Subject: Soft hand for our glove trials

Hello,

We are a prosthetics service company and build our own trial equipment. We need a soft silicone robotic hand, so that we can test our motorised grip glove before a patient wears it. The glove does the moving. It holds the thumb still and bends index and middle finger toward it, with about 0.45 N m at the root of each finger. The hand must yield like flesh, and straighten by itself when the glove lets go.

The outside has to follow the attached scan of a right hand, because the glove was fitted to it: 183 mm from middle fingertip to wrist, 78 mm across the knuckles, thumb raised in front of the palm. The glove's strap grips the hand round the wrist. Hand, cable and electronics together should stay under 400 g.

In the glove, the hand should hold 1 kg, in shapes from a 66 mm drinks can to a 75 mm litre bottle, and close on thin things such as a pen.

For both driven fingers we want to read the grip force up to 30 N, whether it acts near the tip or near the root, and how far the finger has closed, up to 100°. We have 3.3 V on the bench and an oscilloscope, but no amplifier, so the closure signal should change by at least 0.3 V. The electronics stay on the bench while the hand moves up to 0.7 m away. People will snag the cable. We swap hands during a session and don't want to solder then.

Use is indoors and dry. We need about ten hands a year, and later ones will follow other scans. Materials, bought parts and tooling should come to less than €300 a hand.

Kind regards

**Design reasoning**

**What the grip asks of rubber**

The payload is 9.8 N. With a friction of 0.5 on two sides, thumb and fingers must each press with 9.8 / (2 × 0.5) = 9.8 N, so about 4.9 N a finger. The middle finger is the longer lever, 72 mm from its bending root to its tip: 4.9 × 0.072 = 0.35 N m. The glove gives 0.45 N m, so bending the finger itself may cost 0.10 N m at most.

At the wrist, the load acts about 99 mm beyond the strapped section: 9.8 × 0.099 = 0.97 N m. On an oval of 54 × 36.5 mm (7,060 mm³) that is 0.14 MPa.

These two cases pull apart: the fingers want soft rubber, the wrist firm rubber.

**One hardness, two, or bones**

I take a stiffness of about 0.15 MPa for silicone of 0 Shore A and 0.9 MPa for 25 Shore A. The middle finger's root is 18 × 20 mm, so I = π/64 × 18 × 20³ = 7,070 mm⁴, and I spread the curl over 72 mm.

| Layout | At the brief's limits | Verdict |
|---|---|---|
| All 25 Shore A | 85° of curl round a can costs 0.13 N m; with the grip 0.48 N m | more than the glove gives |
| All 0 Shore A | 0.14 / 0.15: over 90 % strain at the wrist | flops |
| Hinged bones under a skin | a 7 mm bone in a 14.5 mm fingertip leaves under 4 mm of flesh each side | hard to the touch, and new bones for each scan |
| Firm hand, two soft fingers | full curl of 155° costs 0.04 N m; 15 % strain at the wrist | chosen |

The hand is solid. Its silicone weighs about 277 cm³ × 1.1 = 305 g, so the 400 g limit doesn't call for a hollow palm.

**Where the fingers bend**

There are no pins, springs or stops. Each soft finger bends all along, and I treat that as three zones: 23 and 37 mm from the tip, and at the root, 68 mm (index) or 72 mm (middle). Their shares are 35°, 60° and 60°. The bending lines lie 22° off square, as the glove pulls toward the thumb. The index should meet the thumb at 60 + 37 + 20 = 117°.

| Finger | Grip at the root | Rubber, full curl spread evenly | Glove gives |
|---|---|---|---|
| Index | 4.9 × 0.068 = 0.33 N m | 0.04 N m | 0.45 N m |
| Middle | 0.35 N m | 0.04 N m | 0.45 N m |

**Reading force and closure inside a 15 mm finger**

Four miniature load cells would use up most of the €300. Film force sensors cost far less and fit under the pads: one 13 mm from each tip, one at 51 mm (index) or 54.5 mm (middle). Comparing the two shows where the load sits.

With no hinge to carry an angle sensor, a resistive bend strip runs from 16 to 84 mm behind the tip, through all three zones. It is cast in fast and doesn't stretch, so it becomes the finger's bending line. Tails, leads and crimps are placed to suit:

- The tip sensor's tail lies 1.2 mm inside the bend. At 95° over the two outer zones it shifts by 1.2 × 1.66 = 2 mm, shared between its ends, which soft rubber gives by shear.
- The tip sensor's leads cross the root zone level with the strip, one each side, with 0.7 mm between lead and strip.
- The strip's crimps begin 79 mm behind the tip. The soft rubber ends at about 73 and 78 mm, so they lie in the firm body.

**Two pours that must not mix**

One printed mould serves both hardnesses. At ten hands a year with changing scans, machined tooling would break the price. The mould stands wrist up and leans 15° toward the thumb. The soft silicone then levels 4 mm above the web between index and middle finger, but 1.4 mm below the web to the ring finger, which stays empty. The firm silicone follows ten minutes later, and both cure as one. Its first 30 cm³ go through a tube to the ring finger, so that no stream washes the soft silicone over that web.

Posts of 2.4 mm carry sensors and leads in the mould and leave open holes. Indoors and dry, they can stay open.

**A palm too thick to pour**

The palm is about 36 mm thick at the wrist and more in the ball of the thumb, and our shop moulds no silicone wall over 20 mm. A core of the same silicone, 5 mm thick in its flat middle, is therefore moulded first and the body poured round it. It lies between the force sensors' leads and the strips' leads, and rises at 36° into the ball of the thumb and toward the little finger's edge.

**Pieces**

| Piece | Material | Process |
|---|---|---|
| Hand body with thumb, ring and little finger | silicone, 25 Shore A | poured in the printed mould |
| Palm core | silicone, 25 Shore A | moulded first, without release agent |
| Index, middle finger | silicone, 0 Shore A | poured round their sensors |
| 4 force sensors | PET film, bronze tabs | bought (FSR 400 and 400 Short) |
| 2 bend strips | polyimide film, bronze tabs | bought |
| 12 leads, 1.2 mm | stranded copper, silicone insulation | cut, soldered |
| Divider board | FR4, 1.6 mm | etched, drilled, soldered |
| 12-way plug and socket, 2 ties | PA66 | bought |
| 6 resistors | ceramic, metal film | bought |
| Probe header, supply header | PA66, 2.54 mm pitch | bought |
| 6 marker flags, 4 feet | PVC tape, rubber | bought |

**Leads, stub and bench board**

The leads have silicone insulation, as PVC would stop the cure. Inside the body they run straight from post to post and turn with a radius of at least 4 mm. They leave through a stub of 28 mm diameter, which is the filled mouth of the mould. It is no mounting: at 28 mm (2,155 mm³) the payload would give over 0.45 MPa. The strap has to hold the wrist.

Each sensor is the lower leg of a divider on the board. With 15 kΩ above it, a force sensor of 3.7 kΩ at 40 N reads 3.3 × 3.7 / 18.7 = 0.65 V, against 3.3 V unloaded. With 130 kΩ, a strip that goes from 25 to 51 kΩ at 110° reads 0.53 to 0.93 V. With the socket alone the board would give no reading, so behind it stand a six-pin probe header, the six resistors and a two-pin supply header. In this order no tracks cross, and one copper side is enough. A tie through the board takes a snag before it reaches the plug.

**Assembly and service**

1. Solder and test the sensor pairs, then stick the sensors to their posts.
2. Tie the leads to their posts, and push the core onto two posts of the back half.
3. Close the mould, pour soft, then firm, and cure.
4. Ease the hand off the posts, tie and flag the leads, solder socket, headers and resistors to the board, fit the plug, tie the bundle to the board and calibrate.

A hand is swapped at the plug. The board's tie is cut and renewed. A failed sensor can't be replaced, so the hand is cast again.

**Check against the brief**

The model that follows has nothing to lengthen the middle finger's reach, and the buyer's answers about the pen and the samples hold up the mould.

- Follows the scan: met in the two sizes given, with about 183 mm from middle fingertip to wrist and 77.5 mm across the knuckles. The rest of the surface is still to be compared with the scan, apart from the stub, the 2.4 mm post holes and a parting seam about 0.3 mm proud; the fit in the glove is to be tested.
- Under 400 g: met, about 350 g by estimate.
- Glove torque of 0.45 N m: 0.39 N m needed by estimate, if the curl spreads evenly. Crimps and solder joints leave only 9 to 11 mm of free soft rubber at the root. Bent there by its full 60°, the root alone takes 0.10 to 0.12 N m, so with the grip about 0.45 N m is needed, which leaves nothing spare; to be tested. If the glove falls short, the base sensors must move toward the tip to free more of the root.
- Straightens by itself: to be tested.
- Yields like flesh: not shown. The driven fingers are of 0 Shore A, but palm and thumb of the firmer 25 Shore A, so I ask the buyer to press a sample of each before the mould is made.
- 1 kg, 66 to 75 mm: to be tested. The 75 mm bottle is the less certain, and the wrist will sag: at 15 % strain it bends by about 0.5° per millimetre of length. The whole sag has to be worked out before release; if it tips the load, the strap must reach further up the palm or the body be firmer. The glove can press at most (0.45 − 0.04) / 0.35 = 1.17 times as hard as the load needs, where grippers usually have about 2, so a padded tray under the hand must catch what slips. I pack a bought one with the first hand, 600 × 400 mm with a 120 mm rim and a 30 mm foam mat; it isn't in the model yet. It stands under every lifting trial, and the load is lifted no more than 200 mm above the mat. If the load slips, the glove must pull harder or the finger pads need more friction.
- Thin things: only the index should reach the thumb. The middle finger stops about 14 mm short, so this is missed for that finger. The scan fixes the thumb and the glove sets the pull, so I ask the buyer: is it enough if the index alone closes on a pen? If not, the 14 mm have to be found in the thumb's place or in the glove's pull.
- Force to 30 N, tip and root: to be calibrated on each hand.
- Closure signal of 0.3 V: about 0.37 V at 100° by calculation; to be tested.
- 0.7 m of movement: met, about 0.85 m of free lead on the shortest pair.
- Snagged cable: the tie takes the pull at the board, but at the hand only the silicone bonded round the leads does; to be tested. If they pull loose, the stub needs an anchor cast in.
- Swap without soldering: met, at the cost of one tie.
- Indoors and dry: met; the open post holes rule out wet use.
- Ten a year under €300: not costed. Silicone, bought parts and each hand's share of the mould have to be added up before release. The printed mould, film sensors and plain resistors serve it.

Two weak spots remain in the casting. The 1.4 mm margin at the ring finger's web calls for an exact dose. Near the wrist the core makes way for the leads, which alone divide the thickness there. At about 36 mm that zone is still over the shop's 20 mm, so the core needs a further piece between the leads, or the shop must agree to the thickness after a trial casting.

design.py (build123d, millimetres) builds the pieces and their assembly, and ends with product, the parts list, where each made piece names the folder of its shop programs. Its other words: bodies: what moves as one, the first standing still; joins: how the copies of a body hold; joints: a tree, each at 0 in the pose drawn; loops: pins that close a linkage; cables: drawn only; order: each copy with the way it comes from, and how far; show: about six seconds of the product at work; stands: false if it is held, hung or bolted down; in_place: wound, tied or threaded where it sits; limbs: a latch, tab or flap that bends as part of its piece; yearly: how many are made in a year; spec: the ratings, loads, sizes and flows of such a product; tools: tool points with their payload.

FILE: design.py
"""Soft silicone right hand with two sensing fingers. It lies on its back: palm +z, fingers +y, thumb +x.

The hand is passive. A bought motorised glove, not drawn, is pulled over it, holds the thumb and bends index and middle finger
toward it; the rubber springs back when the glove lets go. It is one solid casting: two pours in one mould, which cure together.
"""

import functools
import math
from bisect import bisect
from collections import defaultdict, namedtuple
from itertools import accumulate

from build123d import *


# Wrist and palm. A row: y, its slant, x0 to x1 across, z0 to z1 from back to palm, how far the little finger's
# edge and the thumb's edge are cupped up, and how full the section is (2 an ellipse). Thicknesses
PALM = [
    (0.5, 9, -21.5, 22.5, 3, 34.5, 1, 0, 2.2),
    (5.5, 10, -26.5, 27.5, 0.5, 37, 2, 0, 2.2),
    (15, 3, -27, 28, 0.5, 36.5, 4, 0, 2.2),
    (27, 0, -30.5, 33, 1.5, 35, 8, 0, 2.2),
    (42, 0, -34.5, 38, 1.5, 32, 11, 1, 2.2),
    (57, 0, -35.5, 40, 1, 28.5, 12, 2, 2.3),
    (71, 0, -35.5, 41, 1, 26, 12, 2, 2.4),
    (82, 0, -35.5, 40.5, 1.5, 24.5, 11, 1, 2.5),
    (92, 0, -36, 41.5, 3, 25, 10, 1, 2.6),
]
WRIST_CROWN = 1
# Swellings and hollows: x, y, half width, half length, height
PALM_PADS = [(-22, 40, 13, 26, 3), (-4, 62, 14, 22, -2)]
KNUCKLES = [(29, 87, 7, 10, 2.5), (8, 89, 7, 10, 2.5), (-12, 87, 6, 10, 2), (-27, 84, 6, 10, 1.5)]

# Digits, from the root out. A row: centre x, y, z, width, thickness
INDEX = [(35.5, 105, 14.5, 18, 20), (40, 115, 14.5, 17.5, 19), (45.5, 126, 14, 17.5, 19), (50.5, 138, 14.5, 17, 16.5),
         (54.5, 149, 14.5, 16.5, 15.5), (58, 159, 14.5, 15, 14.5), (60, 168.5, 14)]
MIDDLE = [(12.5, 109.5, 14.5, 18, 20), (15, 119, 14.5, 17, 19), (18, 131, 14, 18.5, 19), (21, 145, 14.5, 16.5, 16),
          (24, 160, 14.5, 16.5, 15), (26, 173.5, 14.5, 15.5, 14.5), (27, 183, 14)]
RING = [(-9.5, 106.5, 17.5, 18, 20), (-10.5, 117, 18.5, 16.5, 18), (-12, 129.5, 19, 17, 17.5), (-12, 144.5, 22, 15, 15),
        (-12.5, 157, 24, 15.5, 14), (-13, 166, 26, 14, 13), (-13, 174, 26)]
LITTLE = [(-30.5, 101, 22, 17, 18), (-35, 110.5, 23, 15.5, 16), (-39, 121.5, 24, 14.5, 15.5), (-43, 133, 27, 14, 12.5),
          (-45, 141.5, 29, 12.5, 11.5), (-47.5, 149.5, 29)]
# The thumb ends high beside the index finger, and above the axis of a can or a 75 mm bottle that lies on the fingers
THUMB = [(45.5, 61.5, 49), (50, 72, 55.5, 19.5, 18.5), (53.5, 79, 60.5, 19, 18.5), (56, 85.5, 65.5, 20, 18.5),
         (58, 92.5, 70, 17.5, 17.5), (59.5, 99, 74.5, 15, 15), (60.5, 105, 78)]
WEB_SLOPE = 0.1  # the webs reach further out on the palm side
# Ball of the thumb: loops from its crease in the palm up to the thumb's knuckle
THUMB_BALL = [
    [(25, 19.5, 8), (28.5, 16.5, 19), (24, 16.5, 29), (14, 21, 35), (6.5, 28.5, 34.5), (2.5, 43, 32),
     (7, 59.5, 28), (20, 70.5, 26), (31.5, 73, 24), (41, 73, 17), (37.5, 62, 7), (32, 41.5, 7)],
    [(33, 28, 15), (33, 23, 24), (27.5, 20.5, 33), (19, 24.5, 40), (12, 32, 41), (9, 44.5, 39),
     (13, 58, 36.5), (22.5, 67.5, 35.5), (33, 70.5, 34), (41, 70.5, 28.5), (44, 60, 17), (40, 43, 14)],
    [(42.5, 40.5, 25), (41.5, 34, 30.5), (36, 32, 39), (29.5, 34.5, 45), (23.5, 40, 48), (21.5, 49, 48.5),
     (24.5, 58.5, 47.5), (31, 67, 45), (37.5, 70.5, 43), (43, 70.5, 38.5), (48, 62.5, 28), (47.5, 50.5, 24)],
    [(54.5, 54.5, 38.5), (55.5, 49, 43.5), (51.5, 47.5, 49.5), (45.5, 49.5, 54), (40.5, 53.5, 57), (37, 59, 58),
     (36, 65.5, 56.5), (38, 71, 53), (41.5, 73.5, 48.5), (46.5, 72.5, 44), (50.5, 68, 38.5), (53, 60, 35.5)],
]
THUMB_ROWS, THUMB_SPOTS = (2, 6), (-2, 6)  # the palm rows, and the spots round them, between which the ball stands
# The mould's parting leaves a fine seam: along the palm's edge, through the thumb's web, up its inner side, over its tip and down to its knuckle
SEAM_D, SEAM_SPOTS, SEAM_MARKS = 0.6, (15, 3), 12
SEAM_WEB = [(41.5, 91, 15.5), (40.5, 82, 16), (39, 74.5, 20), (38.5, 71.5, 29), (38.5, 71, 42), (40, 73, 50.5), (41, 75.5, 55)]

STUB_Z, STUB_END, STUB_LENGTH, STUB_D, STUB_FLARE, STUB_EDGE = 18, -11, 17, 28, 1, 4

# Only index and middle finger are soft. They end at the pour line, the level surface of the soft silicone in the mould, on which
# the firm one is poured; the two cure as one. The mould leans toward the thumb, so that this level lies 4 over the web between
# the two fingers, but 1.4 under the web to the ring finger, which stays empty. The line is one straight slant
POUR_Y, POUR_LEAN, FINGER_Z = 109.5, 15, 14.5
POUR_LINE = Plane((0, POUR_Y, FINGER_Z), z_dir=Vector(0, 1, 0).rotate(Axis.Z, -POUR_LEAN))
SOFT_ZONES = {  # seen from above; their sides run through the middle of the webs
    "index": [(20, 90), (48, 90), (84, 178), (50, 195)],
    "middle": [(0, 90), (20, 90), (50, 195), (7, 195), (0, 110)],
}

# Places in a soft finger are distances back from its tip, and levels above its middle: the base sensor's head, the base zone,
# and the mould's posts on the tip sensor, on the base sensor and under the bend strip
Finger = namedtuple("Finger", "tip heading base_sensor base_zone tip_posts base_posts strip_posts")
FINGERS = {
    "index": Finger((62.5, 167.5), 22, 51, 68, (13, 30, 40), (51, 56), (18, 30, 50)),
    "middle": Finger((28, 182.5), 11, 54.5, 72, (12, 27, 40), (54.5, 59.5), (18, 34, 57)),
}
# A finger bends all along, as a rubber beam, but hardly where tabs stiffen it. Three zones stand for that; only plain film and
# stranded leads cross them. The base zone is the middle of 9 (index) and 11 (middle) of free soft rubber between the base sensor's
# solder joints and the pour line
END_ZONE, MIDDLE_ZONE = 23, 37
BASE_BEND, MIDDLE_BEND, END_BEND = 60, 60, 35  # the shares
SKEW = 22  # the glove pulls the fingers toward the thumb: they curl about lines that are this far off square

# Bend strip, 74 over its tabs, ink toward the back. It is cast in fast and doesn't stretch, so it is the finger's bending line:
# all three axes lie in it. Level. It is set back until its tabs and solder joints lie wholly in the firm body
STRIP_AT, STRIP_L, STRIP_W, STRIP_T, STRIP_CORNER, STRIP_LEVEL = 16, 68, 6.4, 0.5, 2, -0.5
STRIP_FOOT = sum(finger.base_zone for finger in FINGERS.values()) / len(FINGERS)
# Force sensors FSR 400 and FSR 400 Short. Their heads lie under the pads and slope in toward the strip. The tip sensor's tail and the
# base sensor's leads run close over it, inside the bend, so a grip never pulls them. At full grip each end of the tail shifts by 1,
# and the base sensor by 1.3
FSR_HEAD, FSR_TAIL_W, FSR_NECK_W, FSR_T, FSR_SLOPE = 7.6, 6.4, 4.4, 0.3, 20
TIP_SENSOR_AT, TIP_SENSOR_L, NECK_R, TAIL_LIFT = 13, 38, 8, 1.2
BASE_SENSOR_L, BASE_SENSOR_LEVEL = 16, 6.2
TAIL_LEVEL = STRIP_LEVEL + TAIL_LIFT
SLOPE_COS, SLOPE_SIN = math.cos(math.radians(FSR_SLOPE)), math.sin(math.radians(FSR_SLOPE))
NECK_RUN = (END_ZONE - TIP_SENSOR_AT - NECK_R * SLOPE_SIN) / SLOPE_COS  # straight from the head's middle, then round into the tail
NECK_END = NECK_RUN + NECK_R * math.radians(FSR_SLOPE)
TAIL_END = NECK_END + MIDDLE_ZONE - END_ZONE
TIP_SENSOR_LEVEL = TAIL_LEVEL + NECK_R * (1 - SLOPE_COS) + NECK_RUN * SLOPE_SIN
# Crimped solder tabs, 2.54 pitch. The base sensor's thin pins are clipped, and its leads are soldered to the stiff crimps
TAB_PITCH, TAB_W, TAB_GRIP, TAB_NOSE, TAB_T, PIN_W = 2.54, 1.7, 5, 0.6, 0.25, 0.7
FILM_END = {"tip": TIP_SENSOR_L - FSR_HEAD / 2, "base": BASE_SENSOR_L - FSR_HEAD / 2, "strip": STRIP_L}  # from a sensor's origin
PIN_L = {"tip": 3, "base": 1, "strip": 6}

# The palm is solid and up to 36 thick, but the shop moulds no silicone wall over 20. So a core of the same hardness is moulded first,
# and the body is poured round it and bonds to it. It lies flat between the force sensors' leads and the strips', and rises
# into the ball of the thumb and the pad along the palm's other edge
CORE_Z, CORE_T, CORE_KNEES, CORE_RISE, CORE_CORNER, CORE_REACH = 14, 5, (-11, 10), 36, 3, 120
CORE_OUTLINE = [(-18, 10), (-10, 10), (-10, 31), (9, 31), (9, 25), (23, 25), (47, 58), (42, 66), (22, 60), (10, 60), (10, 76), (1, 79), (-2, 96),
                (-14, 96), (-21, 60), (-21, 35)]

# Holes that the lead posts of the mould leave. A pair of leads is tied to each, and lies seated in its floor: its x, y, z. A tip sensor's
# pair shares its posts with the base sensor's, and lies astride them, one layer up. Depths
POST_D, POST_L, POST_FLOOR, POST_RUN = 2.4, 20, 0.3, 3  # the floor lies POST_FLOOR from the leads' centres, and they cross it straight
# All force sensors' leads go round the post in the palm's hollow. So they keep to the core's palm side, and pass it as the mould is shut
HOLLOW_POST = (-7, 50.5)
PALM_POSTS = {"index": [(34.5, 85, 16), (*HOLLOW_POST, 23.5), (21, 12, 22)], "middle": [(9.5, 88.5, 17.5), (*HOLLOW_POST, 19)]}
BACK_POSTS = {"index": [(4, 46, 7.5)], "middle": [(5.5, 71, 9), (-6.5, 14, 10.5)]}
BUNDLE_Y, BUNDLE_POST_Y = 7.5, 4  # the force sensors' eight leads are gathered in the wrist, and tied to a last post
# Three posts pass between their leads and hold the core: two from the back (-1) reach into it, and one from the palm (1) ends on its face
CORE_POSTS, CORE_FLOOR = {HOLLOW_POST: 1, BACK_POSTS["index"][0][:2]: -1, BACK_POSTS["middle"][0][:2]: -1}, 1

# Leads in pairs: 26 AWG, fine strands, silicone-insulated, as PVC would stop the cure. The casting bonds to them and is their strain relief;
# their ways are drawn 0.1 wider
LEAD_D, WAY_D, LEAD_PITCH, SOLDER_LAP = 1.2, 1.3, 2, 2
LEAD_BEND_R, LEAD_EASE = 4, 0.4  # the least radius of a corner, and how much sooner each corner begins
LEAD_RUN = 4  # the leads lie level for this far on each side of the base zone
ASTRIDE_PITCH, BESIDE_PITCH = POST_D + LEAD_D - 0.2, 9  # a tip sensor's leads cross that zone on the bending line, one each side of the strip
# In the firm body every pair runs taut from post to post, and from the last one straight out through the stub. Routes
Pair = namedtuple("Pair", "finger sensor slot outside")  # slot: column and layer in the bundle
PAIRS = [
    Pair("index", "tip", (1, 1), [(-3, -35, 13), (-4, -46, 7), (-7, -64, 0.7)]),
    Pair("index", "base", (1, 0), [(-6.5, -34, 9.5), (-12, -45, 5.5), (-13, -62, 0.7)]),
    Pair("index", "strip", (1, -1), [(-7, -34, 8), (-15, -44, 3.5), (-18, -60, 0.7)]),
    Pair("middle", "base", (-1, 0), [(-9.5, -33, 9.5), (-19, -42, 5), (-23, -58, 0.7)]),
    Pair("middle", "strip", (-1, -1), [(-9.5, -33, 8), (-19.5, -42, 3), (-27, -57, 0.7)]),
    Pair("middle", "tip", (-1, 1), [(-9.5, -33, 11), (-19, -42, 7), (-31, -56, 0.7)]),
]
HANK_XY, HANK_R, HANK_PITCH, HANK_RISE, HANK_TURNS, HANK_STEP = (-52, -102), 44, 3, 1.5, 3.75, 45
HANK_STEPS = round(HANK_TURNS * 360 / HANK_STEP)
LOOSE_LOOP = [(-34, -47, 10), (-16, -41, 11), (9, -42.5, 11), (17, -48, 9), (15, -58, 8), (1, -67, 9), (-3, -78, 9.5)]  # of the first pair

# Cable tie 2.5 x 100, its tail uncut
TIE_AT, TIE_TURN = (-2.5, -24, 14.5), -18
TIE_BUNDLE, TIE_W, TIE_T, TIE_HEAD = 5.4, 2.5, 1, (3.6, 4.7, 5)
TIE_TAIL = [(20, -3.5, -5), (45, -8, -10), (72, -9.5, -13.5)]

# Marker flags: tape folded round a pair. The first lies on the loose loop
FLAG_W, FLAG_L, FLAG_T, FLAG_BORE = 16, 20, 0.15, 2 * LEAD_D
FLAG_STEPS, FLAG_LIFT, FLAG_ROLL = (25, 27, 26, 28, 24), 3, 170

# Divider board at the end of the leads, with a JST XH plug of 12 ways, 2.5 pitch
SUPPLY_VOLTS = 3.3
DIVIDER_KOHM = {"tip": 15, "base": 15, "strip": 130}
BOARD_W, BOARD_L, BOARD_T, BOARD_CORNER, BOARD_XY = 56, 38, 1.6, 3, (54, -85)
# On an apron in front of the socket, a second tie holds the bundle down through two holes and takes the pull off the plug
APRON, ANCHOR_INSET, ANCHOR_HOLE, ANCHOR_PITCH = 30, 5, 3.2, 7.5
ANCHOR_Y = BOARD_L / 2 + APRON - ANCHOR_INSET
FOOT_D, FOOT_SOLE, FOOT_H, FOOT_INSET = 10, 8.4, 3, 5.5
XH_WAYS, XH_PITCH, XH_PIN, XH_HOLE, XH_PIN_DROP = 12, 2.5, 0.64, 0.95, 3.4
SOCKET_W, SOCKET_L, SOCKET_H, SOCKET_WALL, SOCKET_PINS_BACK = 32.4, 7, 6.1, 0.8, 9.2
PLUG_L, PLUG_IN, PLUG_RIM, PLUG_KEY, PLUG_PLAY = 7.5, 5.5, 0.8, 1, 0.05
SOCKET_PIN_Y = BOARD_L / 2 - SOCKET_PINS_BACK
XH_PIN_X = [((XH_WAYS - 1) / 2 - k) * XH_PITCH for k in range(XH_WAYS)]
# Behind the socket follow the probe header, the six resistors and the supply header. In this order no tracks cross. One drill makes all their holes
HEADER_PITCH, HEADER_PIN, SOLDER_DROP = 2.54, 11.5, 3
RESISTOR_D, RESISTOR_L, RESISTOR_WIRE, RESISTOR_SPAN = 1.6, 3.6, 0.5, 7.62
PROBE_Y, RESISTOR_Y, SUPPLY_Y, SUPPLY_WAYS = 3, -5, -14, 2

GRIP_AT = (60, 104, 69)  # the thumb's pad, on which the fingers press a gripped thing

UP = Vector(0, 0, 1)
PALM_SPOTS, FINGER_SPOTS = 26, 8


def oval(degrees, n):
    return [math.copysign(abs(v) ** (2 / n), v) for v in (math.cos(math.radians(degrees)), math.sin(math.radians(degrees)))]


def palm_section(y, slant, x0, x1, z0, z1, cup0, cup1, n):
    """Evenly spaced spots round the palm, from the thumb's edge over the palm side."""
    outline = []
    for degrees in range(361):
        u, v = oval(degrees, n)
        x = (x0 + x1 + u * (x1 - x0)) / 2
        at = y + x * math.tan(math.radians(slant))
        swell = sum(h * math.exp(-((x - a) / w) ** 2 - ((at - b) / l) ** 2) for a, b, w, l, h in (PALM_PADS if v > 0 else KNUCKLES))
        outline.append(Vector(x, at, (z0 + z1 + v * (z1 - z0)) / 2 + (cup1 if u > 0 else cup0) * u * u + swell * v))
    spots = []
    for half in (outline[:181], outline[180:]):
        run = [0, *accumulate((b - a).length for a, b in zip(half, half[1:]))]
        for k in range(PALM_SPOTS // 2):
            i = bisect(run, s := run[-1] * k / (PALM_SPOTS // 2)) - 1
            spots.append(half[i] + (half[i + 1] - half[i]) * ((s - run[i]) / (run[i + 1] - run[i])))
    return spots


def digit_sections(rows, count, start, n, dome):
    """Spots round a digit, square to its centre line; the last sections lie on the tip's dome, at these angles."""
    centres, sections = [Vector(row[:3]) for row in rows], []
    for k, row in enumerate(rows):
        if len(row) == 5:
            along = (centres[k + 1] - centres[k]).normalized() + (centres[k] - centres[k - 1]).normalized() * bool(k)
            across = along.cross(UP).normalized()
            up = across.cross(along).normalized()
            spots = [oval(start + 360 * i / count, n) for i in range(count)]
            sections.append([centres[k] + across * (u * row[3] / 2) + up * (v * row[4] / 2) for u, v in spots])
    last, centre, reach = sections[-1], centres[-2], centres[-1] - centres[-2]
    for c, s in (oval(angle, 2) for angle in dome):
        sections.append([centre + (p - centre) * c + reach * s for p in last])
    return sections, reach * (1 - s)


def thumb_sections():
    return digit_sections(THUMB, 2 * len(THUMB_BALL[0]), -45, 2.1, [30, 58])


class BranchedLoft:
    """A smooth skin through sections that may fork, as the palm does into fingers and thumb."""

    def __init__(self):
        self.spots, self.quads = [], []

    def section(self, spots):
        self.spots += spots
        return list(range(len(self.spots) - len(spots), len(self.spots)))

    def span(self, *sections, gap=()):
        for a, b in zip(sections, sections[1:]):
            self.quads += [(a[i - 1], a[i], b[i], b[i - 1]) for i in range(len(a)) if i not in gap]

    def close(self, section, wide, crown):
        high = len(section) // 2 - wide
        rim = [(i, 0) for i in range(wide)] + [(wide, j) for j in range(high)]
        grid = dict(zip(rim + [(wide - i, high - j) for i, j in rim], section))
        at = lambda i, j: self.spots[grid[i, j]]
        for i in range(1, wide):
            for j in range(1, high):
                u, v = i / wide, j / high
                sides = at(i, 0) * (1 - v) + at(i, high) * v + at(0, j) * (1 - u) + at(wide, j) * u
                corners = (at(0, 0) * (1 - u) + at(wide, 0) * u) * (1 - v) + (at(0, high) * (1 - u) + at(wide, high) * u) * v
                grid[i, j], = self.section([sides - corners + crown * (16 * u * (1 - u) * v * (1 - v))])
        self.quads += [(grid[i, j], grid[i + 1, j], grid[i + 1, j + 1], grid[i, j + 1]) for i in range(wide) for j in range(high)]

    def solid(self):
        """One bicubic face a quad, tangent to its neighbours."""
        poles, fans = dict(enumerate(self.spots)), defaultdict(list)
        for quad in self.quads:
            for i in range(4):
                fans[quad[i]].append((quad[i - 3], quad[i - 2], quad[i - 1]))
        mean = lambda points: sum(points[1:], points[0]) / len(points)
        inner = lambda v, a, c, b: (poles[v] * len(fans[v]) + (poles[a] + poles[b]) * 2 + poles[c]) / (len(fans[v]) + 5)
        side = lambda v, w: mean([inner(v, *fan) for fan in fans[v] if w in (fan[0], fan[2])])
        corner = lambda v: mean([inner(v, *fan) for fan in fans[v]])
        for _ in range(2):  # draws the skin out to the sections
            poles = {v: poles[v] + self.spots[v] - corner(v) for v in fans}
        return Solid(Shell([Face.make_bezier_surface([
            [corner(a), side(a, b), side(b, a), corner(b)],
            [side(a, d), inner(a, b, c, d), inner(b, c, d, a), side(b, c)],
            [side(d, a), inner(d, a, b, c), inner(c, d, a, b), side(c, b)],
            [corner(d), side(d, c), side(c, d), corner(c)]]) for a, b, c, d in self.quads]))


@functools.cache
def skin():
    """The scanned hand, from the wrist face to the five tips."""
    loft = BranchedLoft()
    palm = [loft.section(palm_section(*row)) for row in PALM]
    loft.close(palm[0][-2:] + palm[0][:-2], 4, Vector(0, -WRIST_CROWN, 0))

    roots = []
    for rows in (INDEX, MIDDLE, RING, LITTLE):
        sections, crown = digit_sections(rows, FINGER_SPOTS, 0, 2.2, [45])
        sections[0] = [p + Vector(0, WEB_SLOPE * (p.Z - rows[0][2]), 0) for p in sections[0]]
        finger = [loft.section(s) for s in sections]
        loft.span(*finger)
        loft.close(finger[-1][1:] + finger[-1][:1], 2, crown)
        roots.append(finger[0])
    for a, b in zip(roots, roots[1:]):  # webs
        loft.quads += [(a[3], b[1], b[0], a[4]), (a[4], b[0], b[7], a[5])]
    palm.append([roots[0][0], *(v for r in roots for v in r[1:4]), roots[-1][4], *(v for r in roots[::-1] for v in r[5:])])

    (r0, r1), (s0, s1) = THUMB_ROWS, THUMB_SPOTS
    loft.span(*palm[:r0 + 1])
    loft.span(*palm[r0:r1 + 1], gap=[s % PALM_SPOTS for s in range(s0 + 1, s1 + 1)])
    loft.span(*palm[r1:])
    crease = ([palm[r0][s] for s in range(s0, s1)] + [palm[r][s1] for r in range(r0, r1)]
              + [palm[r1][s] for s in range(s1, s0, -1)] + [palm[r][s0] for r in range(r1, r0, -1)])
    ball = []
    for loop in THUMB_BALL:
        p = [Vector(spot) for spot in loop]
        ball.append([q for i in range(-len(p), 0) for q in (p[i], ((p[i] + p[i + 1]) * 9 - p[(i - 1) % len(p)] - p[i + 2]) / 16)])
    for v, spot in zip(crease, ball[0]):
        loft.spots[v] = spot
    sections, crown = thumb_sections()
    thumb = [loft.section(s) for s in ball[1:] + sections]
    loft.span(crease, *thumb)
    loft.close(thumb[-1], s1 - s0, crown)
    return loft.solid()


def finger_place(name):
    """A soft finger has its origin at its tip, and curls about its x axis."""
    return Location((*FINGERS[name].tip, FINGER_Z), (0, 0, SKEW - FINGERS[name].heading))


def in_finger(name, back, level):
    return finger_place(name) * Rot(0, 0, -SKEW) * Pos(0, -back, level)


def sensor_place(name, kind):
    """The middle of a force sensor's head, or the tip of a bend strip; the tail points to -y. "tip" is the tip sensor's flat tail."""
    back, level, slope = {"head": (TIP_SENSOR_AT, TIP_SENSOR_LEVEL, FSR_SLOPE),
                          "tip": (END_ZONE - NECK_END, TAIL_LEVEL, 0),
                          "base": (FINGERS[name].base_sensor, BASE_SENSOR_LEVEL, FSR_SLOPE),
                          "strip": (STRIP_AT, STRIP_LEVEL, 0)}[kind]
    return in_finger(name, back, level) * Rot(slope, 0, 0)


def tab_places(name, kind):
    return [sensor_place(name, kind) * Pos(side * TAB_PITCH / 2, -FILM_END[kind], 0) for side in (-1, 1)]


def make_tip_sensor_head():
    with BuildPart() as head:
        with BuildSketch():
            Circle(FSR_HEAD / 2)
            Rectangle(FSR_TAIL_W, FSR_HEAD / 2, align=(Align.CENTER, Align.MAX))
        extrude(amount=FSR_T / 2, both=True)
    return head.part


def film_stretch(width, thickness, start, end, corner=0):
    """A stretch of sensor film, from start to end behind the origin."""
    with BuildPart() as stretch:
        with BuildSketch() as outline:
            with Locations((0, -start)):
                Rectangle(width, end - start, align=(Align.CENTER, Align.MAX))
            if corner:
                fillet(outline.vertices().group_by(Axis.Y)[-1], corner)
        extrude(amount=thickness / 2, both=True)
    return stretch.part


def make_tip_sensor_neck():
    with BuildPart() as neck:
        with BuildLine(Plane.YZ):
            Line((-FSR_HEAD / 2, 0), (-NECK_RUN, 0))
            CenterArc((-NECK_RUN, NECK_R), NECK_R, -90, -FSR_SLOPE)
        with BuildSketch(Plane.XZ.offset(FSR_HEAD / 2)):
            Rectangle(FSR_TAIL_W, FSR_T)
        sweep()
    return neck.part


def make_tip_sensor_tail():
    return film_stretch(FSR_TAIL_W, FSR_T, NECK_END, TAIL_END)


def make_tip_sensor_foot():
    return film_stretch(FSR_TAIL_W, FSR_T, TAIL_END, FILM_END["tip"])


def make_base_sensor():
    length = FILM_END["base"]
    with BuildPart() as sensor:
        with BuildSketch():
            Circle(FSR_HEAD / 2)
            with Locations((0, -length)):
                Trapezoid(FSR_TAIL_W, length, 90 - math.degrees(math.atan((FSR_TAIL_W - FSR_NECK_W) / 2 / length)), align=(Align.CENTER, Align.MIN))
        extrude(amount=FSR_T / 2, both=True)
    return sensor.part


def make_bend_strip_tip():
    return film_stretch(STRIP_W, STRIP_T, 0, END_ZONE - STRIP_AT, STRIP_CORNER)


def make_bend_strip_middle():
    return film_stretch(STRIP_W, STRIP_T, END_ZONE - STRIP_AT, MIDDLE_ZONE - STRIP_AT)


def make_bend_strip_root():
    return film_stretch(STRIP_W, STRIP_T, MIDDLE_ZONE - STRIP_AT, STRIP_FOOT - STRIP_AT)


def make_bend_strip_foot():
    return film_stretch(STRIP_W, STRIP_T, STRIP_FOOT - STRIP_AT, STRIP_L)


def solder_tab(film, pin):
    """Crimped over the end of a film, which is its origin."""
    with BuildPart() as tab:
        with Locations((0, -TAB_NOSE)):
            Box(TAB_W, TAB_NOSE + TAB_GRIP, film + 2 * TAB_T, align=(Align.CENTER, Align.MIN, Align.CENTER))
        Box(TAB_W, TAB_GRIP, film, align=(Align.CENTER, Align.MIN, Align.CENTER), mode=Mode.SUBTRACT)
        Box(PIN_W, pin, TAB_T, align=(Align.CENTER, Align.MAX, Align.CENTER))
    return tab.part


def make_tip_sensor_tab():
    return solder_tab(FSR_T, PIN_L["tip"])


def make_base_sensor_tab():
    return solder_tab(FSR_T, PIN_L["base"])


def make_bend_strip_tab():
    return solder_tab(STRIP_T, PIN_L["strip"])


BOARD_PLACE = Location((*BOARD_XY, FOOT_H), (0, 0, 90))
SOCKET_PLACE = BOARD_PLACE * Pos(0, BOARD_L / 2, BOARD_T + SOCKET_H / 2)
TIE_PLACE = Location(TIE_AT, (0, 0, TIE_TURN))
ANCHOR_PLACE = BOARD_PLACE * Pos(0, ANCHOR_Y, BOARD_T + TIE_BUNDLE / 2)
Corner = namedtuple("Corner", "body at pitch")  # where a pair turns inside the casting
Stop = namedtuple("Stop", "at pitch way")  # a point on a pair's route outside; way: its direction, where that is fixed


def plug_entry(k):
    return (SOCKET_PLACE * Pos((XH_PIN_X[2 * k] + XH_PIN_X[2 * k + 1]) / 2, PLUG_L - PLUG_IN, 0)).position


def backward(place):
    return (place * Pos(0, -1, 0)).position - place.position


def in_hank(k, step):
    """A place on pair k in the hank, where it runs toward -y."""
    turn = step * HANK_STEP
    return Pos(*HANK_XY, WAY_D / 2 + HANK_RISE * turn / 360) * Rot(0, 0, -turn) * Pos(HANK_R - k * HANK_PITCH, 0, 0)


def flag_line(k):
    """The two points of pair k between which its flag sits."""
    if k == 0:
        return [Vector(p) for p in LOOSE_LOOP[1:3]]
    return [(in_hank(k, FLAG_STEPS[k - 1]) * Pos(0, side * (FLAG_W / 2 + 1), FLAG_LIFT)).position for side in (1, -1)]


def flag_place(k):
    a, b = flag_line(k)
    return Plane((a + b) / 2, x_dir=b - a, z_dir=UP).location * Rot(-FLAG_ROLL if k else 0, 0, 0)


def in_bundle(k, y):
    column, layer = PAIRS[k].slot
    return Vector(column * LEAD_PITCH, y, STUB_Z + layer * LEAD_PITCH)


def halfway(before, at, after):
    """The direction halfway round a corner, seen from above, and the cosine of half its turn."""
    arrive, leave = (Vector(way.X, way.Y).normalized() for way in (at - before, after - at))
    way = (arrive + leave).normalized()
    return way, way.dot(leave)


def pair_corners(k):
    """From the sensor's tabs across the base zone, over the posts, and in the bundle to just beyond the stub."""
    name, kind = PAIRS[k].finger, PAIRS[k].sensor
    link, zone = f"{name} base link", FINGERS[name].base_zone
    on_tab = lambda body, beyond: Corner(body, (sensor_place(name, kind) * Pos(0, -FILM_END[kind] - PIN_L[kind] - beyond, 0)).position, TAB_PITCH)
    by_zone = lambda runs, level, pitch: Corner(link if runs < 0 else "hand", in_finger(name, zone + runs * LEAD_RUN, level).position, pitch)
    if kind == "strip":
        corners = [on_tab("hand", -SOLDER_LAP), on_tab("hand", SOLDER_LAP)]
    elif kind == "base":
        down = (BASE_SENSOR_LEVEL - TAIL_LEVEL) / SLOPE_SIN - FILM_END[kind] - PIN_L[kind]
        corners = [on_tab(link, -SOLDER_LAP), on_tab(link, down), by_zone(1, TAIL_LEVEL + TAB_T, LEAD_PITCH)]
    else:
        corners = [on_tab(link, -SOLDER_LAP), on_tab(link, SOLDER_LAP), by_zone(-2, TAIL_LEVEL, BESIDE_PITCH), by_zone(-1, STRIP_LEVEL, BESIDE_PITCH),
                   by_zone(1, STRIP_LEVEL, BESIDE_PITCH), by_zone(2, TAIL_LEVEL, BESIDE_PITCH)]
    lift = LEAD_PITCH if kind == "tip" else 0
    seats, gathered = (BACK_POSTS, STUB_END + STUB_EDGE) if kind == "strip" else (PALM_POSTS, BUNDLE_Y)
    spots = [corners[-1].at, *(Vector(p) + UP * lift for p in seats[name]), in_bundle(k, gathered)]
    for before, post, after in zip(spots, spots[1:], spots[2:]):
        pitch = ASTRIDE_PITCH if kind == "tip" or (post.X, post.Y) in CORE_POSTS else LEAD_PITCH
        way, cosine = halfway(before, post, after)
        run = max(POST_RUN, (LEAD_BEND_R + ASTRIDE_PITCH) * math.tan(math.acos(cosine) / 2) + LEAD_EASE)  # a sharp turn takes a longer run
        corners += [Corner("hand", post + way * (side * run), pitch) for side in (-1, 1)]
    return corners + [Corner("hand", in_bundle(k, y), LEAD_PITCH) for y in (gathered, STUB_END - 1)]


def cast_lead(k, side):
    """Body, point and direction along the red (side 1) or black (-1) lead of pair k in the casting: straight runs, and round corners."""
    corners = pair_corners(k)
    line = [corner.at for corner in corners]
    line = [line[0] * 2 - line[1], *line, line[-1] * 2 - line[-2]]
    mitres = [halfway(*three) for three in zip(line, line[1:], line[2:])]
    spots = [corner.at + way.cross(UP) * (side * corner.pitch / 2 / cosine) for corner, (way, cosine) in zip(corners, mitres)]
    runs = [(b - a).normalized() for a, b in zip(spots, spots[1:])]
    points = [(corners[0].body, spots[0], runs[0])]
    for corner, spot, arrive, leave in zip(corners[1:], spots[1:], runs, runs[1:]):
        back = LEAD_BEND_R * math.tan(math.radians(arrive.get_angle(leave)) / 2) + LEAD_EASE
        points += [(corner.body, spot - arrive * back, arrive), (corner.body, spot + leave * back, leave)]
    return points + [("hand", spots[-1], runs[-1])]


def pair_route(k):
    """From the stub through tie, hank and anchor to the plug."""
    along = lambda place: Stop(place.position, LEAD_D, backward(place))
    column, layer = PAIRS[k].slot
    tied = Pos(column * LEAD_D, 0, layer * LEAD_D)
    *falling, lying = map(Vector, PAIRS[k].outside)
    stops = [along(TIE_PLACE * tied), *(Stop(p, LEAD_D, None) for p in falling), Stop(lying, LEAD_D, (in_hank(k, 0).position - lying).normalized())]
    a, b = flag_line(k)
    for step in range(HANK_STEPS + 1):
        flagged = k and step == FLAG_STEPS[k - 1]
        stops += [Stop(p, LEAD_D, (b - a).normalized()) for p in (a, b)] if flagged else [along(in_hank(k, step))]
    if k == 0:
        stops += [Stop(p, LEAD_D, (b - a).normalized() if p in (a, b) else None) for p in map(Vector, LOOSE_LOOP)]
    return stops + [along(ANCHOR_PLACE * tied), Stop(plug_entry(k), XH_PITCH, backward(ANCHOR_PLACE))]


def lead(k, side):
    """A whole lead, from its solder joint to the plug."""
    stops, points = pair_route(k), cast_lead(k, side)
    for i, stop in enumerate(stops):
        way = stop.way or ((stops[i + 1].at - stop.at).normalized() + (stop.at - stops[i - 1].at).normalized()).normalized()
        points.append(("hand", stop.at + way.cross(UP).normalized() * (side * stop.pitch / 2), way))
    return points


def lead_span(a, leave, b, arrive):
    return Edge.make_line(a, b) if leave == arrive else Edge.make_tangent_arc(a, leave, b)


@functools.cache
def lead_ways():
    """What the twelve leads take up, from their solder joints to just beyond the stub."""
    ways = []
    for k in range(len(PAIRS)):
        for side in (1, -1):
            run = [(p, way) for _, p, way in cast_lead(k, side)]
            path = Wire([lead_span(*a, *b) for a, b in zip(run, run[1:])])
            ways.append(Solid.sweep(Face(Wire.make_circle(WAY_D / 2, Plane(run[0][0], x_dir=UP, z_dir=run[0][1]))), path))
    return ways


@functools.cache
def sensors(name):
    """What the three sensors of a finger take up with their tabs, each as one solid in its place in the hand."""
    head, tip, base, strip = (sensor_place(name, kind) for kind in ("head", "tip", "base", "strip"))
    units = {"tip": ([head * make_tip_sensor_head(), head * make_tip_sensor_neck(), tip * film_stretch(FSR_TAIL_W, FSR_T, NECK_END, FILM_END["tip"])],
                     make_tip_sensor_tab()),
             "base": ([base * make_base_sensor()], make_base_sensor_tab()),
             "strip": ([strip * film_stretch(STRIP_W, STRIP_T, 0, STRIP_L, STRIP_CORNER)], make_bend_strip_tab())}
    return [(Part() + [*films, *(place * tab for place in tab_places(name, kind))]).solid() for kind, (films, tab) in units.items()]


def posts():
    """The mould's posts, which carry sensors and leads and leave their holes. Each ends in the slope of what it carries."""
    seats = [(Pos(*p, CORE_Z), way, CORE_T / 2 if way > 0 else CORE_FLOOR - CORE_T / 2) for p, way in CORE_POSTS.items()]
    seats += [(Pos(p), way, POST_FLOOR)
              for rows, way in ((PALM_POSTS, 1), (BACK_POSTS, -1)) for row in rows.values() for p in row if p[:2] not in CORE_POSTS]
    seats += [(in_finger("middle", FINGERS["middle"].base_zone + LEAD_RUN, TAIL_LEVEL + TAB_T), 1, POST_FLOOR),
              (Pos(0, BUNDLE_POST_Y, STUB_Z + LEAD_PITCH), 1, POST_FLOOR)]
    for name, finger in FINGERS.items():
        on_head, *on_tail = finger.tip_posts
        seats += [(sensor_place(name, "head") * Pos(0, TIP_SENSOR_AT - on_head, 0), 1, FSR_T / 2)]
        seats += [(in_finger(name, s, TAIL_LEVEL), 1, FSR_T / 2) for s in on_tail]
        seats += [(sensor_place(name, "base") * Pos(0, finger.base_sensor - s, 0), 1, FSR_T / 2) for s in finger.base_posts]
        seats += [(in_finger(name, s, STRIP_LEVEL), -1, STRIP_T / 2) for s in finger.strip_posts]
    return [Solid.make_cylinder(POST_D / 2, POST_L + POST_D, Plane(place.position - UP * way * POST_D, z_dir=UP * way))
            .split(Plane(place).offset(way * floor), Keep.TOP if way > 0 else Keep.BOTTOM) for place, way, floor in seats]


def seam(spots):
    with BuildPart() as bead:
        with BuildLine():
            line = Spline(*spots)
        with BuildSketch(Plane(line @ 0, z_dir=line % 0)):
            Circle(SEAM_D / 2)
        sweep()
    return bead.part


@functools.cache
def casting():
    """The outside of both pours together: hand, stub, seam and post holes."""
    with BuildPart() as stub:
        with BuildSketch(Plane((0, STUB_END, STUB_Z), z_dir=(0, 1, 0))):
            Circle(STUB_D / 2)
        extrude(amount=STUB_LENGTH, taper=STUB_FLARE)
        fillet(stub.faces().sort_by(Axis.Y)[0].edges(), STUB_EDGE)
    inner, outer = ([section[spot] for section in thumb_sections()[0]] for spot in SEAM_SPOTS)
    guide = Spline(*SEAM_WEB)
    web = [skin().shell().closest_points(guide @ (i / SEAM_MARKS))[0] for i in range(SEAM_MARKS + 1)]
    seams = [seam(web), seam([*inner, THUMB[-1], *outer[:1:-1]])]
    with BuildPart() as whole:
        add([skin(), stub.part, *seams])
        add(posts(), mode=Mode.SUBTRACT)
    return whole.part


def soft_zone(name):
    """The room that the soft silicone fills for one finger: beyond the pour line, from web to web."""
    with BuildPart() as zone:
        with BuildSketch():
            Polygon(*SOFT_ZONES[name], align=None)
        extrude(amount=2 * FINGER_Z)
        split(bisect_by=POUR_LINE, keep=Keep.TOP)
    return zone.part


def core_layer(under, over):
    """All that lies between two heights above the core's bent middle surface."""
    (left, right), edge = CORE_KNEES, CORE_Z + CORE_REACH * math.tan(math.radians(CORE_RISE))
    middle = [(left - CORE_REACH, edge), (left, CORE_Z), (right, CORE_Z), (right + CORE_REACH, edge)]
    with BuildPart() as layer:
        with BuildSketch(Plane.XZ):
            Polygon(*((x, z + under) for x, z in middle), *((x, z + over) for x, z in middle[::-1]), align=None)
        extrude(amount=CORE_REACH, both=True)
    return layer.part


def core_blank():
    with BuildPart() as blank:
        with BuildSketch() as outline:
            Polygon(*CORE_OUTLINE, align=None)
            fillet(outline.vertices(), CORE_CORNER)
        extrude(amount=CORE_REACH)
        add(core_layer(-CORE_T / 2, CORE_T / 2), mode=Mode.INTERSECT)
    return blank.part


def make_palm_core():
    """Silicone of 25 Shore A, with two blind holes for the posts that carry it."""
    with BuildPart() as core:
        add(core_blank())
        add(posts(), mode=Mode.SUBTRACT)
    return core.part


def make_hand_body():
    """Palm, thumb, ring finger, little finger and stub, in solid silicone of 25 Shore A round the core and the leads."""
    with BuildPart() as body:
        add(casting())
        add(core_blank(), mode=Mode.SUBTRACT)
        add([soft_zone(name) for name in FINGERS], mode=Mode.SUBTRACT)
        add([unit for name in FINGERS for unit in sensors(name)], mode=Mode.SUBTRACT)
        add(lead_ways(), mode=Mode.SUBTRACT)
    return body.part


def soft_finger(name):
    """Silicone of 0 Shore A round two force sensors, a bend strip and their leads."""
    with BuildPart() as finger:
        with Locations(finger_place(name).inverse()):
            add(casting())
            add(soft_zone(name), mode=Mode.INTERSECT)
            add(sensors(name), mode=Mode.SUBTRACT)
            add([way for i, way in enumerate(lead_ways()) if PAIRS[i // 2].finger == name], mode=Mode.SUBTRACT)
    return finger.part


def make_index_finger():
    return soft_finger("index")


def make_middle_finger():
    return soft_finger("middle")


def make_cable_tie():
    r = TIE_BUNDLE / 2
    leaves = Vector(r + TIE_HEAD[0], 0, -r - TIE_T / 2)  # where the strap comes out of the head
    with BuildPart() as tie:
        with Locations(leaves):
            Box(*TIE_HEAD, align=(Align.MAX, Align.CENTER, Align.CENTER))
        fillet(tie.edges().filter_by(Axis.X), TIE_T)
        with BuildSketch(Plane.XZ):
            Circle(r + TIE_T)
            Rectangle(r + TIE_T, r + TIE_T, align=(Align.MIN, Align.MAX))
            Circle(r, mode=Mode.SUBTRACT)
        extrude(amount=TIE_W / 2, both=True)
        with BuildLine():
            Spline(leaves, *TIE_TAIL, tangents=[(1, 0, 0), (1, 0, 0)])
        with BuildSketch(Plane(leaves, x_dir=(0, 1, 0), z_dir=(1, 0, 0))):
            Rectangle(TIE_W, TIE_T)
        sweep()
    return tie.part


def make_anchor_tie():
    """Round the bundle and through the board, its tail cut off; the origin is the middle of the bundle."""
    r = TIE_BUNDLE / 2
    with BuildPart() as tie:
        with BuildSketch(Plane.XZ):
            for grown, mode in ((TIE_T, Mode.ADD), (0, Mode.SUBTRACT)):
                Circle(r + grown, mode=mode)
                Rectangle(2 * (r + grown), r + BOARD_T + grown, align=(Align.CENTER, Align.MAX), mode=mode)
        extrude(amount=TIE_W / 2, both=True)
        with Locations((0, 0, r + TIE_T / 2)):
            Box(*TIE_HEAD[::-1], align=(Align.CENTER, Align.CENTER, Align.MIN))
    return tie.part


def make_marker_flag():
    with BuildPart() as flag:
        with BuildSketch(Plane.YZ):
            Circle(FLAG_BORE / 2 + FLAG_T)
            Rectangle(FLAG_L, 2 * FLAG_T, align=(Align.MAX, Align.CENTER))
            Circle(FLAG_BORE / 2, mode=Mode.SUBTRACT)
        extrude(amount=FLAG_W / 2, both=True)
    return flag.part


def make_divider_board():
    with BuildPart() as board:
        with BuildSketch():
            with Locations((0, APRON / 2)):
                RectangleRounded(BOARD_W, BOARD_L + APRON, BOARD_CORNER)
            with Locations(*[(side * ANCHOR_PITCH / 2, ANCHOR_Y) for side in (-1, 1)]):
                Circle(ANCHOR_HOLE / 2, mode=Mode.SUBTRACT)
            rows = (PROBE_Y, RESISTOR_Y + RESISTOR_SPAN / 2, RESISTOR_Y - RESISTOR_SPAN / 2)
            with Locations(*[(x, SOCKET_PIN_Y) for x in XH_PIN_X], *[(x, y) for y in rows for x in header_x(len(PAIRS))],
                           *[(x, SUPPLY_Y) for x in header_x(SUPPLY_WAYS)]):
                Circle(XH_HOLE / 2, mode=Mode.SUBTRACT)
        extrude(amount=BOARD_T)
    return board.part


def header_x(ways):
    return [((ways - 1) / 2 - k) * HEADER_PITCH for k in range(ways)]


def pin_header(ways):
    """Stands on the board; the origin is the middle of its underside."""
    with BuildPart() as header:
        Box(ways * HEADER_PITCH, HEADER_PITCH, HEADER_PITCH, align=(Align.CENTER, Align.CENTER, Align.MIN))
        with Locations(*[(x, 0, -SOLDER_DROP) for x in header_x(ways)]):
            Box(XH_PIN, XH_PIN, HEADER_PIN, align=(Align.CENTER, Align.CENTER, Align.MIN))
    return header.part


def make_probe_header():
    return pin_header(len(PAIRS))


def make_supply_header():
    return pin_header(SUPPLY_WAYS)


def resistor():
    """Lies on the board between its two holes; the origin is under its middle."""
    top = (RESISTOR_D + RESISTOR_WIRE) / 2
    with BuildPart() as body:
        with Locations((0, 0, RESISTOR_D / 2)):
            Cylinder(RESISTOR_D / 2, RESISTOR_L, rotation=(90, 0, 0))
            Box(RESISTOR_WIRE, RESISTOR_SPAN, RESISTOR_WIRE)
        with Locations(*[(0, side * RESISTOR_SPAN / 2, top) for side in (-1, 1)]):
            Box(RESISTOR_WIRE, RESISTOR_WIRE, top + SOLDER_DROP, align=(Align.CENTER, Align.CENTER, Align.MAX))
    return body.part


def make_force_resistor():
    return resistor()


def make_bend_resistor():
    return resistor()


def plug_profile(play):
    """The plug across its leads; two keys on top let it in one way only."""
    wide, high = SOCKET_W - 2 * SOCKET_WALL - 2 * play, SOCKET_H - 2 * SOCKET_WALL - 2 * play
    with BuildSketch(Plane.XZ) as profile:
        Rectangle(wide, high)
        with Locations(*[(x, 0) for x in (XH_PIN_X[0], XH_PIN_X[-1])]):
            Rectangle(PLUG_KEY - 2 * play, SOCKET_H / 2, align=(Align.CENTER, Align.MIN))
    return profile.sketch


def make_sensor_socket():
    """JST S12B-XH-A; the origin is the middle of its mouth."""
    with BuildPart() as socket:
        Box(SOCKET_W, SOCKET_L, SOCKET_H, align=(Align.CENTER, Align.MAX, Align.CENTER))
        extrude(plug_profile(0), amount=PLUG_IN, dir=(0, -1, 0), mode=Mode.SUBTRACT)
        with Locations(*[(x, -SOCKET_PINS_BACK - XH_PIN / 2, XH_PIN / 2) for x in XH_PIN_X]):
            Box(XH_PIN, SOCKET_PINS_BACK - SOCKET_L + XH_PIN, XH_PIN, align=(Align.CENTER, Align.MIN, Align.MAX))
            Box(XH_PIN, XH_PIN, (SOCKET_H + XH_PIN) / 2 + XH_PIN_DROP, align=(Align.CENTER, Align.MIN, Align.MAX))
    return socket.part


def make_sensor_plug():
    """JST XHP-12, as it sits in the socket."""
    with BuildPart() as plug:
        extrude(plug_profile(PLUG_PLAY), amount=PLUG_IN, dir=(0, -1, 0))
        extrude(plug_profile(PLUG_PLAY), amount=PLUG_L - PLUG_IN, dir=(0, 1, 0))
        with Locations((0, PLUG_L - PLUG_IN, 0)):
            Box(SOCKET_W, PLUG_RIM, SOCKET_H - 2 * SOCKET_WALL, align=(Align.CENTER, Align.MAX, Align.CENTER))
        with Locations(*[Plane((x, PLUG_L - PLUG_IN, 0), z_dir=(0, 1, 0)) for x in XH_PIN_X]):
            Hole(WAY_D / 2, PLUG_IN / 2)
    return plug.part


def make_rubber_foot():
    with BuildPart() as foot:
        Cone(FOOT_SOLE / 2, FOOT_D / 2, FOOT_H, align=(Align.CENTER, Align.CENTER, Align.MAX))
    return foot.part

if __name__ == "__main__":
    feet = GridLocations(BOARD_W - 2 * FOOT_INSET, BOARD_L + APRON - 2 * FOOT_INSET, 2, 2)
    assembly = Compound(children=[
        Location() * make_hand_body(),  # Hand body-1
        Location() * make_palm_core(),  # Palm core-1
        finger_place("index") * make_index_finger(),  # Index finger-1
        finger_place("middle") * make_middle_finger(),  # Middle finger-1
        *[sensor_place(n, "head") * make_tip_sensor_head() for n in FINGERS],  # Tip sensor head
        *[sensor_place(n, "head") * make_tip_sensor_neck() for n in FINGERS],  # Tip sensor neck
        *[sensor_place(n, "tip") * make_tip_sensor_tail() for n in FINGERS],  # Tip sensor tail
        *[sensor_place(n, "tip") * make_tip_sensor_foot() for n in FINGERS],  # Tip sensor foot
        *[p * make_tip_sensor_tab() for n in FINGERS for p in tab_places(n, "tip")],  # Tip sensor tab
        *[sensor_place(n, "base") * make_base_sensor() for n in FINGERS],  # Base sensor
        *[p * make_base_sensor_tab() for n in FINGERS for p in tab_places(n, "base")],  # Base sensor tab
        *[sensor_place(n, "strip") * make_bend_strip_tip() for n in FINGERS],  # Bend strip tip
        *[sensor_place(n, "strip") * make_bend_strip_middle() for n in FINGERS],  # Bend strip middle
        *[sensor_place(n, "strip") * make_bend_strip_root() for n in FINGERS],  # Bend strip root
        *[sensor_place(n, "strip") * make_bend_strip_foot() for n in FINGERS],  # Bend strip foot
        *[p * make_bend_strip_tab() for n in FINGERS for p in tab_places(n, "strip")],  # Bend strip tab
        TIE_PLACE * make_cable_tie(),  # Cable tie-1
        ANCHOR_PLACE * make_anchor_tie(),  # Anchor tie-1
        *[flag_place(k) * make_marker_flag() for k in range(len(PAIRS))],  # Marker flag
        BOARD_PLACE * make_divider_board(),  # Divider board-1
        SOCKET_PLACE * make_sensor_socket(),  # Sensor socket-1
        SOCKET_PLACE * make_sensor_plug(),  # Sensor plug-1
        *[BOARD_PLACE * Pos(x, RESISTOR_Y, BOARD_T) * make_force_resistor() for x, p in zip(header_x(len(PAIRS)), PAIRS) if p.sensor != "strip"],  # Force resistor
        *[BOARD_PLACE * Pos(x, RESISTOR_Y, BOARD_T) * make_bend_resistor() for x, p in zip(header_x(len(PAIRS)), PAIRS) if p.sensor == "strip"],  # Bend resistor
        BOARD_PLACE * Pos(0, PROBE_Y, BOARD_T) * make_probe_header(),  # Probe header-1
        BOARD_PLACE * Pos(0, SUPPLY_Y, BOARD_T) * make_supply_header(),  # Supply header-1
        *[BOARD_PLACE * Pos(0, APRON / 2, 0) * p * make_rubber_foot() for p in feet],  # Rubber foot
    ])


def film(bought, material, finish, grams):
    return {"bought": bought, "material": material, "finish": finish, "grams": grams, "flexible": True}


def tab(bought, grams):
    return {"bought": bought, "material": "phosphor bronze", "finish": "brass", "grams": grams}


# A tip sensor and a bend strip are each one uncut film. They are drawn in stretches, so that they can follow the finger
TIP_SENSOR = "force-sensing resistor FSR 400, 5 mm active, with solder tabs"
BASE_SENSOR = "force-sensing resistor FSR 400 Short, 5 mm active, with solder tabs"
BEND_STRIP = "resistive bend sensor, 55 mm active, 25 kOhm, with solder tabs"
CABLE_TIE = "cable tie 2.5 x 100, nylon, 80 N"
CONNECTOR = "JST XH connector, 12 ways, keyed, 3 A"

bodies, joins, joints, limbs, loops, order = {"hand": []}, [], [], [], [], []
for n, name in enumerate(FINGERS, 1):
    finger, base_link, middle_link, root = f"{name.capitalize()} finger-1", f"{name} base link", f"{name} middle link", f"{name} finger root"
    tip_tabs, base_tabs, strip_tabs = ([f"{kind} tab-{2 * n - i}" for i in (1, 0)] for kind in ("Tip sensor", "Base sensor", "Bend strip"))
    head, neck, tail, foot = (f"Tip sensor {part}-{n}" for part in ("head", "neck", "tail", "foot"))
    base, strip = f"Base sensor-{n}", [f"Bend strip {part}-{n}" for part in ("foot", "root", "middle", "tip")]
    axis = (finger_place(name) * Pos(1, 0, 0)).position - finger_place(name).position
    end_at, middle_at, base_at = (in_finger(name, back, STRIP_LEVEL).position for back in (END_ZONE, MIDDLE_ZONE, FINGERS[name].base_zone))
    end_y, middle_y = ((finger_place(name).inverse() * Pos(at)).position.Y for at in (end_at, middle_at))
    bodies[base_link], bodies[middle_link] = [strip[1]], [finger, tail, strip[2]]
    joins += [["Hand body-1", part, "overmould"] for part in (finger, strip[0], *strip_tabs)]
    joins += [[finger, part, "overmould"] for part in (head, neck, tail, foot, base, *strip[1:])]
    # No pin and no stop: the ranges end where the glove stops pulling. The rubber's give backward and sideways is left out
    joints += [
        {"name": f"{name} base zone", "type": "hinge", "on": "hand", "moves": base_link,
         "at": base_at, "axis": axis, "range": [0, BASE_BEND], "flexes": root},
        {"name": f"{name} middle zone", "type": "hinge", "on": base_link, "moves": middle_link,
         "at": middle_at, "axis": axis, "range": [0, MIDDLE_BEND], "flexes": finger}]
    # The finger is one casting through all its links. Its root is no further axis: it encloses the strip and stays with the base link
    limbs += [
        {"name": f"{name} end zone", "of": finger, "box": [[-50, end_y, -15], [20, 10, 15]],
         "at": end_at, "axis": axis, "range": [0, END_BEND], "with": [head, neck, strip[3]]},
        {"name": root, "of": finger, "box": [[-50, -100, -15], [20, middle_y, 15]],
         "at": middle_at, "axis": -axis, "range": [0, MIDDLE_BEND], "with": [foot, *tip_tabs, base, *base_tabs]}]
    loops.append({"between": [root, base_link], "at": in_finger(name, FINGERS[name].base_sensor, STRIP_LEVEL).position, "axis": axis})
    # The leads are soldered on first, and the finger is poured round the sensors, not slid over them
    order += [{"group": name, "steps": [
        {"put": [*strip, *strip_tabs]},
        {"put": [head, neck, tail, foot, *tip_tabs], "from": [0, 0, 1], "travel": 20},
        {"put": [base, *base_tabs], "from": [0, 0, 1], "travel": 20},
        {"put": [finger], "from": [0, 1, 0], "travel": 90}]}]

flags, feet = [f"Marker flag-{k + 1}" for k in range(len(PAIRS))], [f"Rubber foot-{k + 1}" for k in range(4)]
dividers = [*(f"Force resistor-{k + 1}" for k in range(4)), "Bend resistor-1", "Bend resistor-2", "Probe header-1", "Supply header-1"]


def grip(base, middle, end):
    return {f"{name} {zone} zone": angle for name in FINGERS for zone, angle in (("base", base), ("middle", middle), ("end", end))}


product = {
    "name": "Soft silicone robotic hand",
    "yearly": 10,
    "pieces": {
        "Hand body": {"folder": "hand_body", "material": "silicone", "finish": "#dadbd2 silicone"},
        "Palm core": {"folder": "palm_core", "material": "silicone", "finish": "#dadbd2 silicone"},
        "Index finger": {"folder": "index_finger", "material": "silicone", "finish": "#b0a4ac clear silicone"},
        "Middle finger": {"folder": "middle_finger", "material": "silicone", "finish": "#b0a4ac clear silicone"},
        "Divider board": {"folder": "divider_board", "material": "FR4", "finish": "green"},
        "Tip sensor head": film(TIP_SENSOR, "PET", "#2c3440 plastic", 0.03),
        "Tip sensor neck": film(TIP_SENSOR, "PET", "#7fb5a3 plastic", 0.02),
        "Tip sensor tail": film(TIP_SENSOR, "PET", "#7fb5a3 plastic", 0.04),
        "Tip sensor foot": film(TIP_SENSOR, "PET", "#7fb5a3 plastic", 0.03),
        "Tip sensor tab": tab(TIP_SENSOR, 0.04),
        "Base sensor": film(BASE_SENSOR, "PET", "#555a62 plastic", 0.05),
        "Base sensor tab": tab(BASE_SENSOR, 0.04),
        "Bend strip tip": film(BEND_STRIP, "polyimide", "#b9785a plastic", 0.04),
        "Bend strip middle": film(BEND_STRIP, "polyimide", "#b9785a plastic", 0.06),
        "Bend strip root": film(BEND_STRIP, "polyimide", "#b9785a plastic", 0.15),
        "Bend strip foot": film(BEND_STRIP, "polyimide", "#b9785a plastic", 0.05),
        "Bend strip tab": tab(BEND_STRIP, 0.05),
        "Cable tie": film(CABLE_TIE, "pa66", "natural white nylon", 0.3),
        "Anchor tie": film(CABLE_TIE, "pa66", "natural white nylon", 0.15),
        "Marker flag": film("cable marker flag, self-adhesive tape 16 mm", "PVC", "#e9e830 plastic", 0.15),
        "Sensor socket": {"bought": CONNECTOR, "material": "pa66", "finish": "white plastic", "grams": 1.2},
        "Sensor plug": {"bought": CONNECTOR, "material": "pa66", "finish": "white plastic", "grams": 1},
        "Force resistor": {"bought": f"metal film resistor 0204, {DIVIDER_KOHM['tip']} kOhm, 1 %", "material": "ceramic", "finish": "#5f8fb0 plastic", "grams": 0.1},
        "Bend resistor": {"bought": f"metal film resistor 0204, {DIVIDER_KOHM['strip']} kOhm, 1 %", "material": "ceramic", "finish": "#5f8fb0 plastic", "grams": 0.1},
        "Probe header": {"bought": "pin header, 6 ways, 2.54 pitch", "material": "pa66", "finish": "black plastic", "grams": 0.4},
        "Supply header": {"bought": "pin header, 2 ways, 2.54 pitch", "material": "pa66", "finish": "black plastic", "grams": 0.1},
        "Rubber foot": {"bought": "FOOT 10x3"},
    },
    "bodies": bodies,
    "joins": [*joins, ["Hand body-1", "Palm core-1", "overmould"], ["Sensor socket-1", "Divider board-1", "solder"],
              *([part, "Divider board-1", "solder"] for part in dividers),
              *([foot, "Divider board-1", "glue"] for foot in feet)],
    "joints": joints,
    "limbs": limbs,
    "loops": loops,
    # One rail: 3.3 V from the bench at J3, 1 mA at most in all. The hand has no motor, brake or stop button; the glove has its own motor and remote.
    # Each sensor is the lower leg of a divider: red lead to its resistor and to its pin of the probe header J2, black lead to ground.
    #   index tip force:  J1.1-2, R1 15 k, J2.1       index base force:  J1.3-4, R2 15 k, J2.2
    #   index bend:       J1.5-6, R3 130 k, J2.3      middle base force: J1.7-8, R4 15 k, J2.4
    #   middle bend:      J1.9-10, R5 130 k, J2.5     middle tip force:  J1.11-12, R6 15 k, J2.6
    # Force: 3.3 V unloaded, 0.65 V at 40 N (3.7 k), 0.22 mA at most. Bend: 0.53 V straight (25 k), 0.93 V at 110 degrees (51 k).
    "cables": [{"d": LEAD_D, "finish": finish, "through": [[body, tuple(p), tuple(way)] for body, p, way in lead(k, side)]}
               for k in range(len(PAIRS)) for side, finish in ((1, "#c0182a silicone"), (-1, "black silicone"))],
    "order": [
        *order,
        {"put": ["@index"]},
        {"put": ["@middle"], "from": [0, 0, 1], "travel": 30},
        {"put": ["Palm core-1"], "from": [0, 0, 1], "travel": 30},
        # The body is poured round the core and the leads, not slid on
        {"put": ["Hand body-1"], "from": [0, -1, 0], "travel": 30},
        {"put": ["Cable tie-1"], "in_place": "tied"},
        {"put": flags, "in_place": "wound"},  # folded round the pair and stuck to itself
        {"put": ["Divider board-1"], "from": [0, 0, 1], "travel": 30},
        {"put": ["Sensor socket-1"], "from": [0, 0, 1], "travel": 15},
        {"put": dividers, "from": [0, 0, 1], "travel": 15},
        {"put": feet, "from": [0, 0, -1], "travel": 10},
        {"put": ["Sensor plug-1"], "from": [-1, 0, 0], "travel": 6},
        {"put": ["Anchor tie-1"], "in_place": "tied"},
    ],
    "show": [
        {"move": grip(30, 35, 20), "seconds": 1.5},  # as round a can
        {"move": grip(10, 15, 10), "seconds": 1},
        {"move": grip(BASE_BEND, MIDDLE_BEND, END_BEND) | {"index middle zone": 37, "index end zone": 20}, "seconds": 1.5},  # the index meets the thumb
        {"move": grip(0, 0, 0), "seconds": 2},
    ],
    "stands": False,  # held in use
    "tools": [{"on": "Hand body-1", "at": GRIP_AT, "payload_kg": 1}],
    "spec": {"grams": 350, "volts": SUPPLY_VOLTS},
}
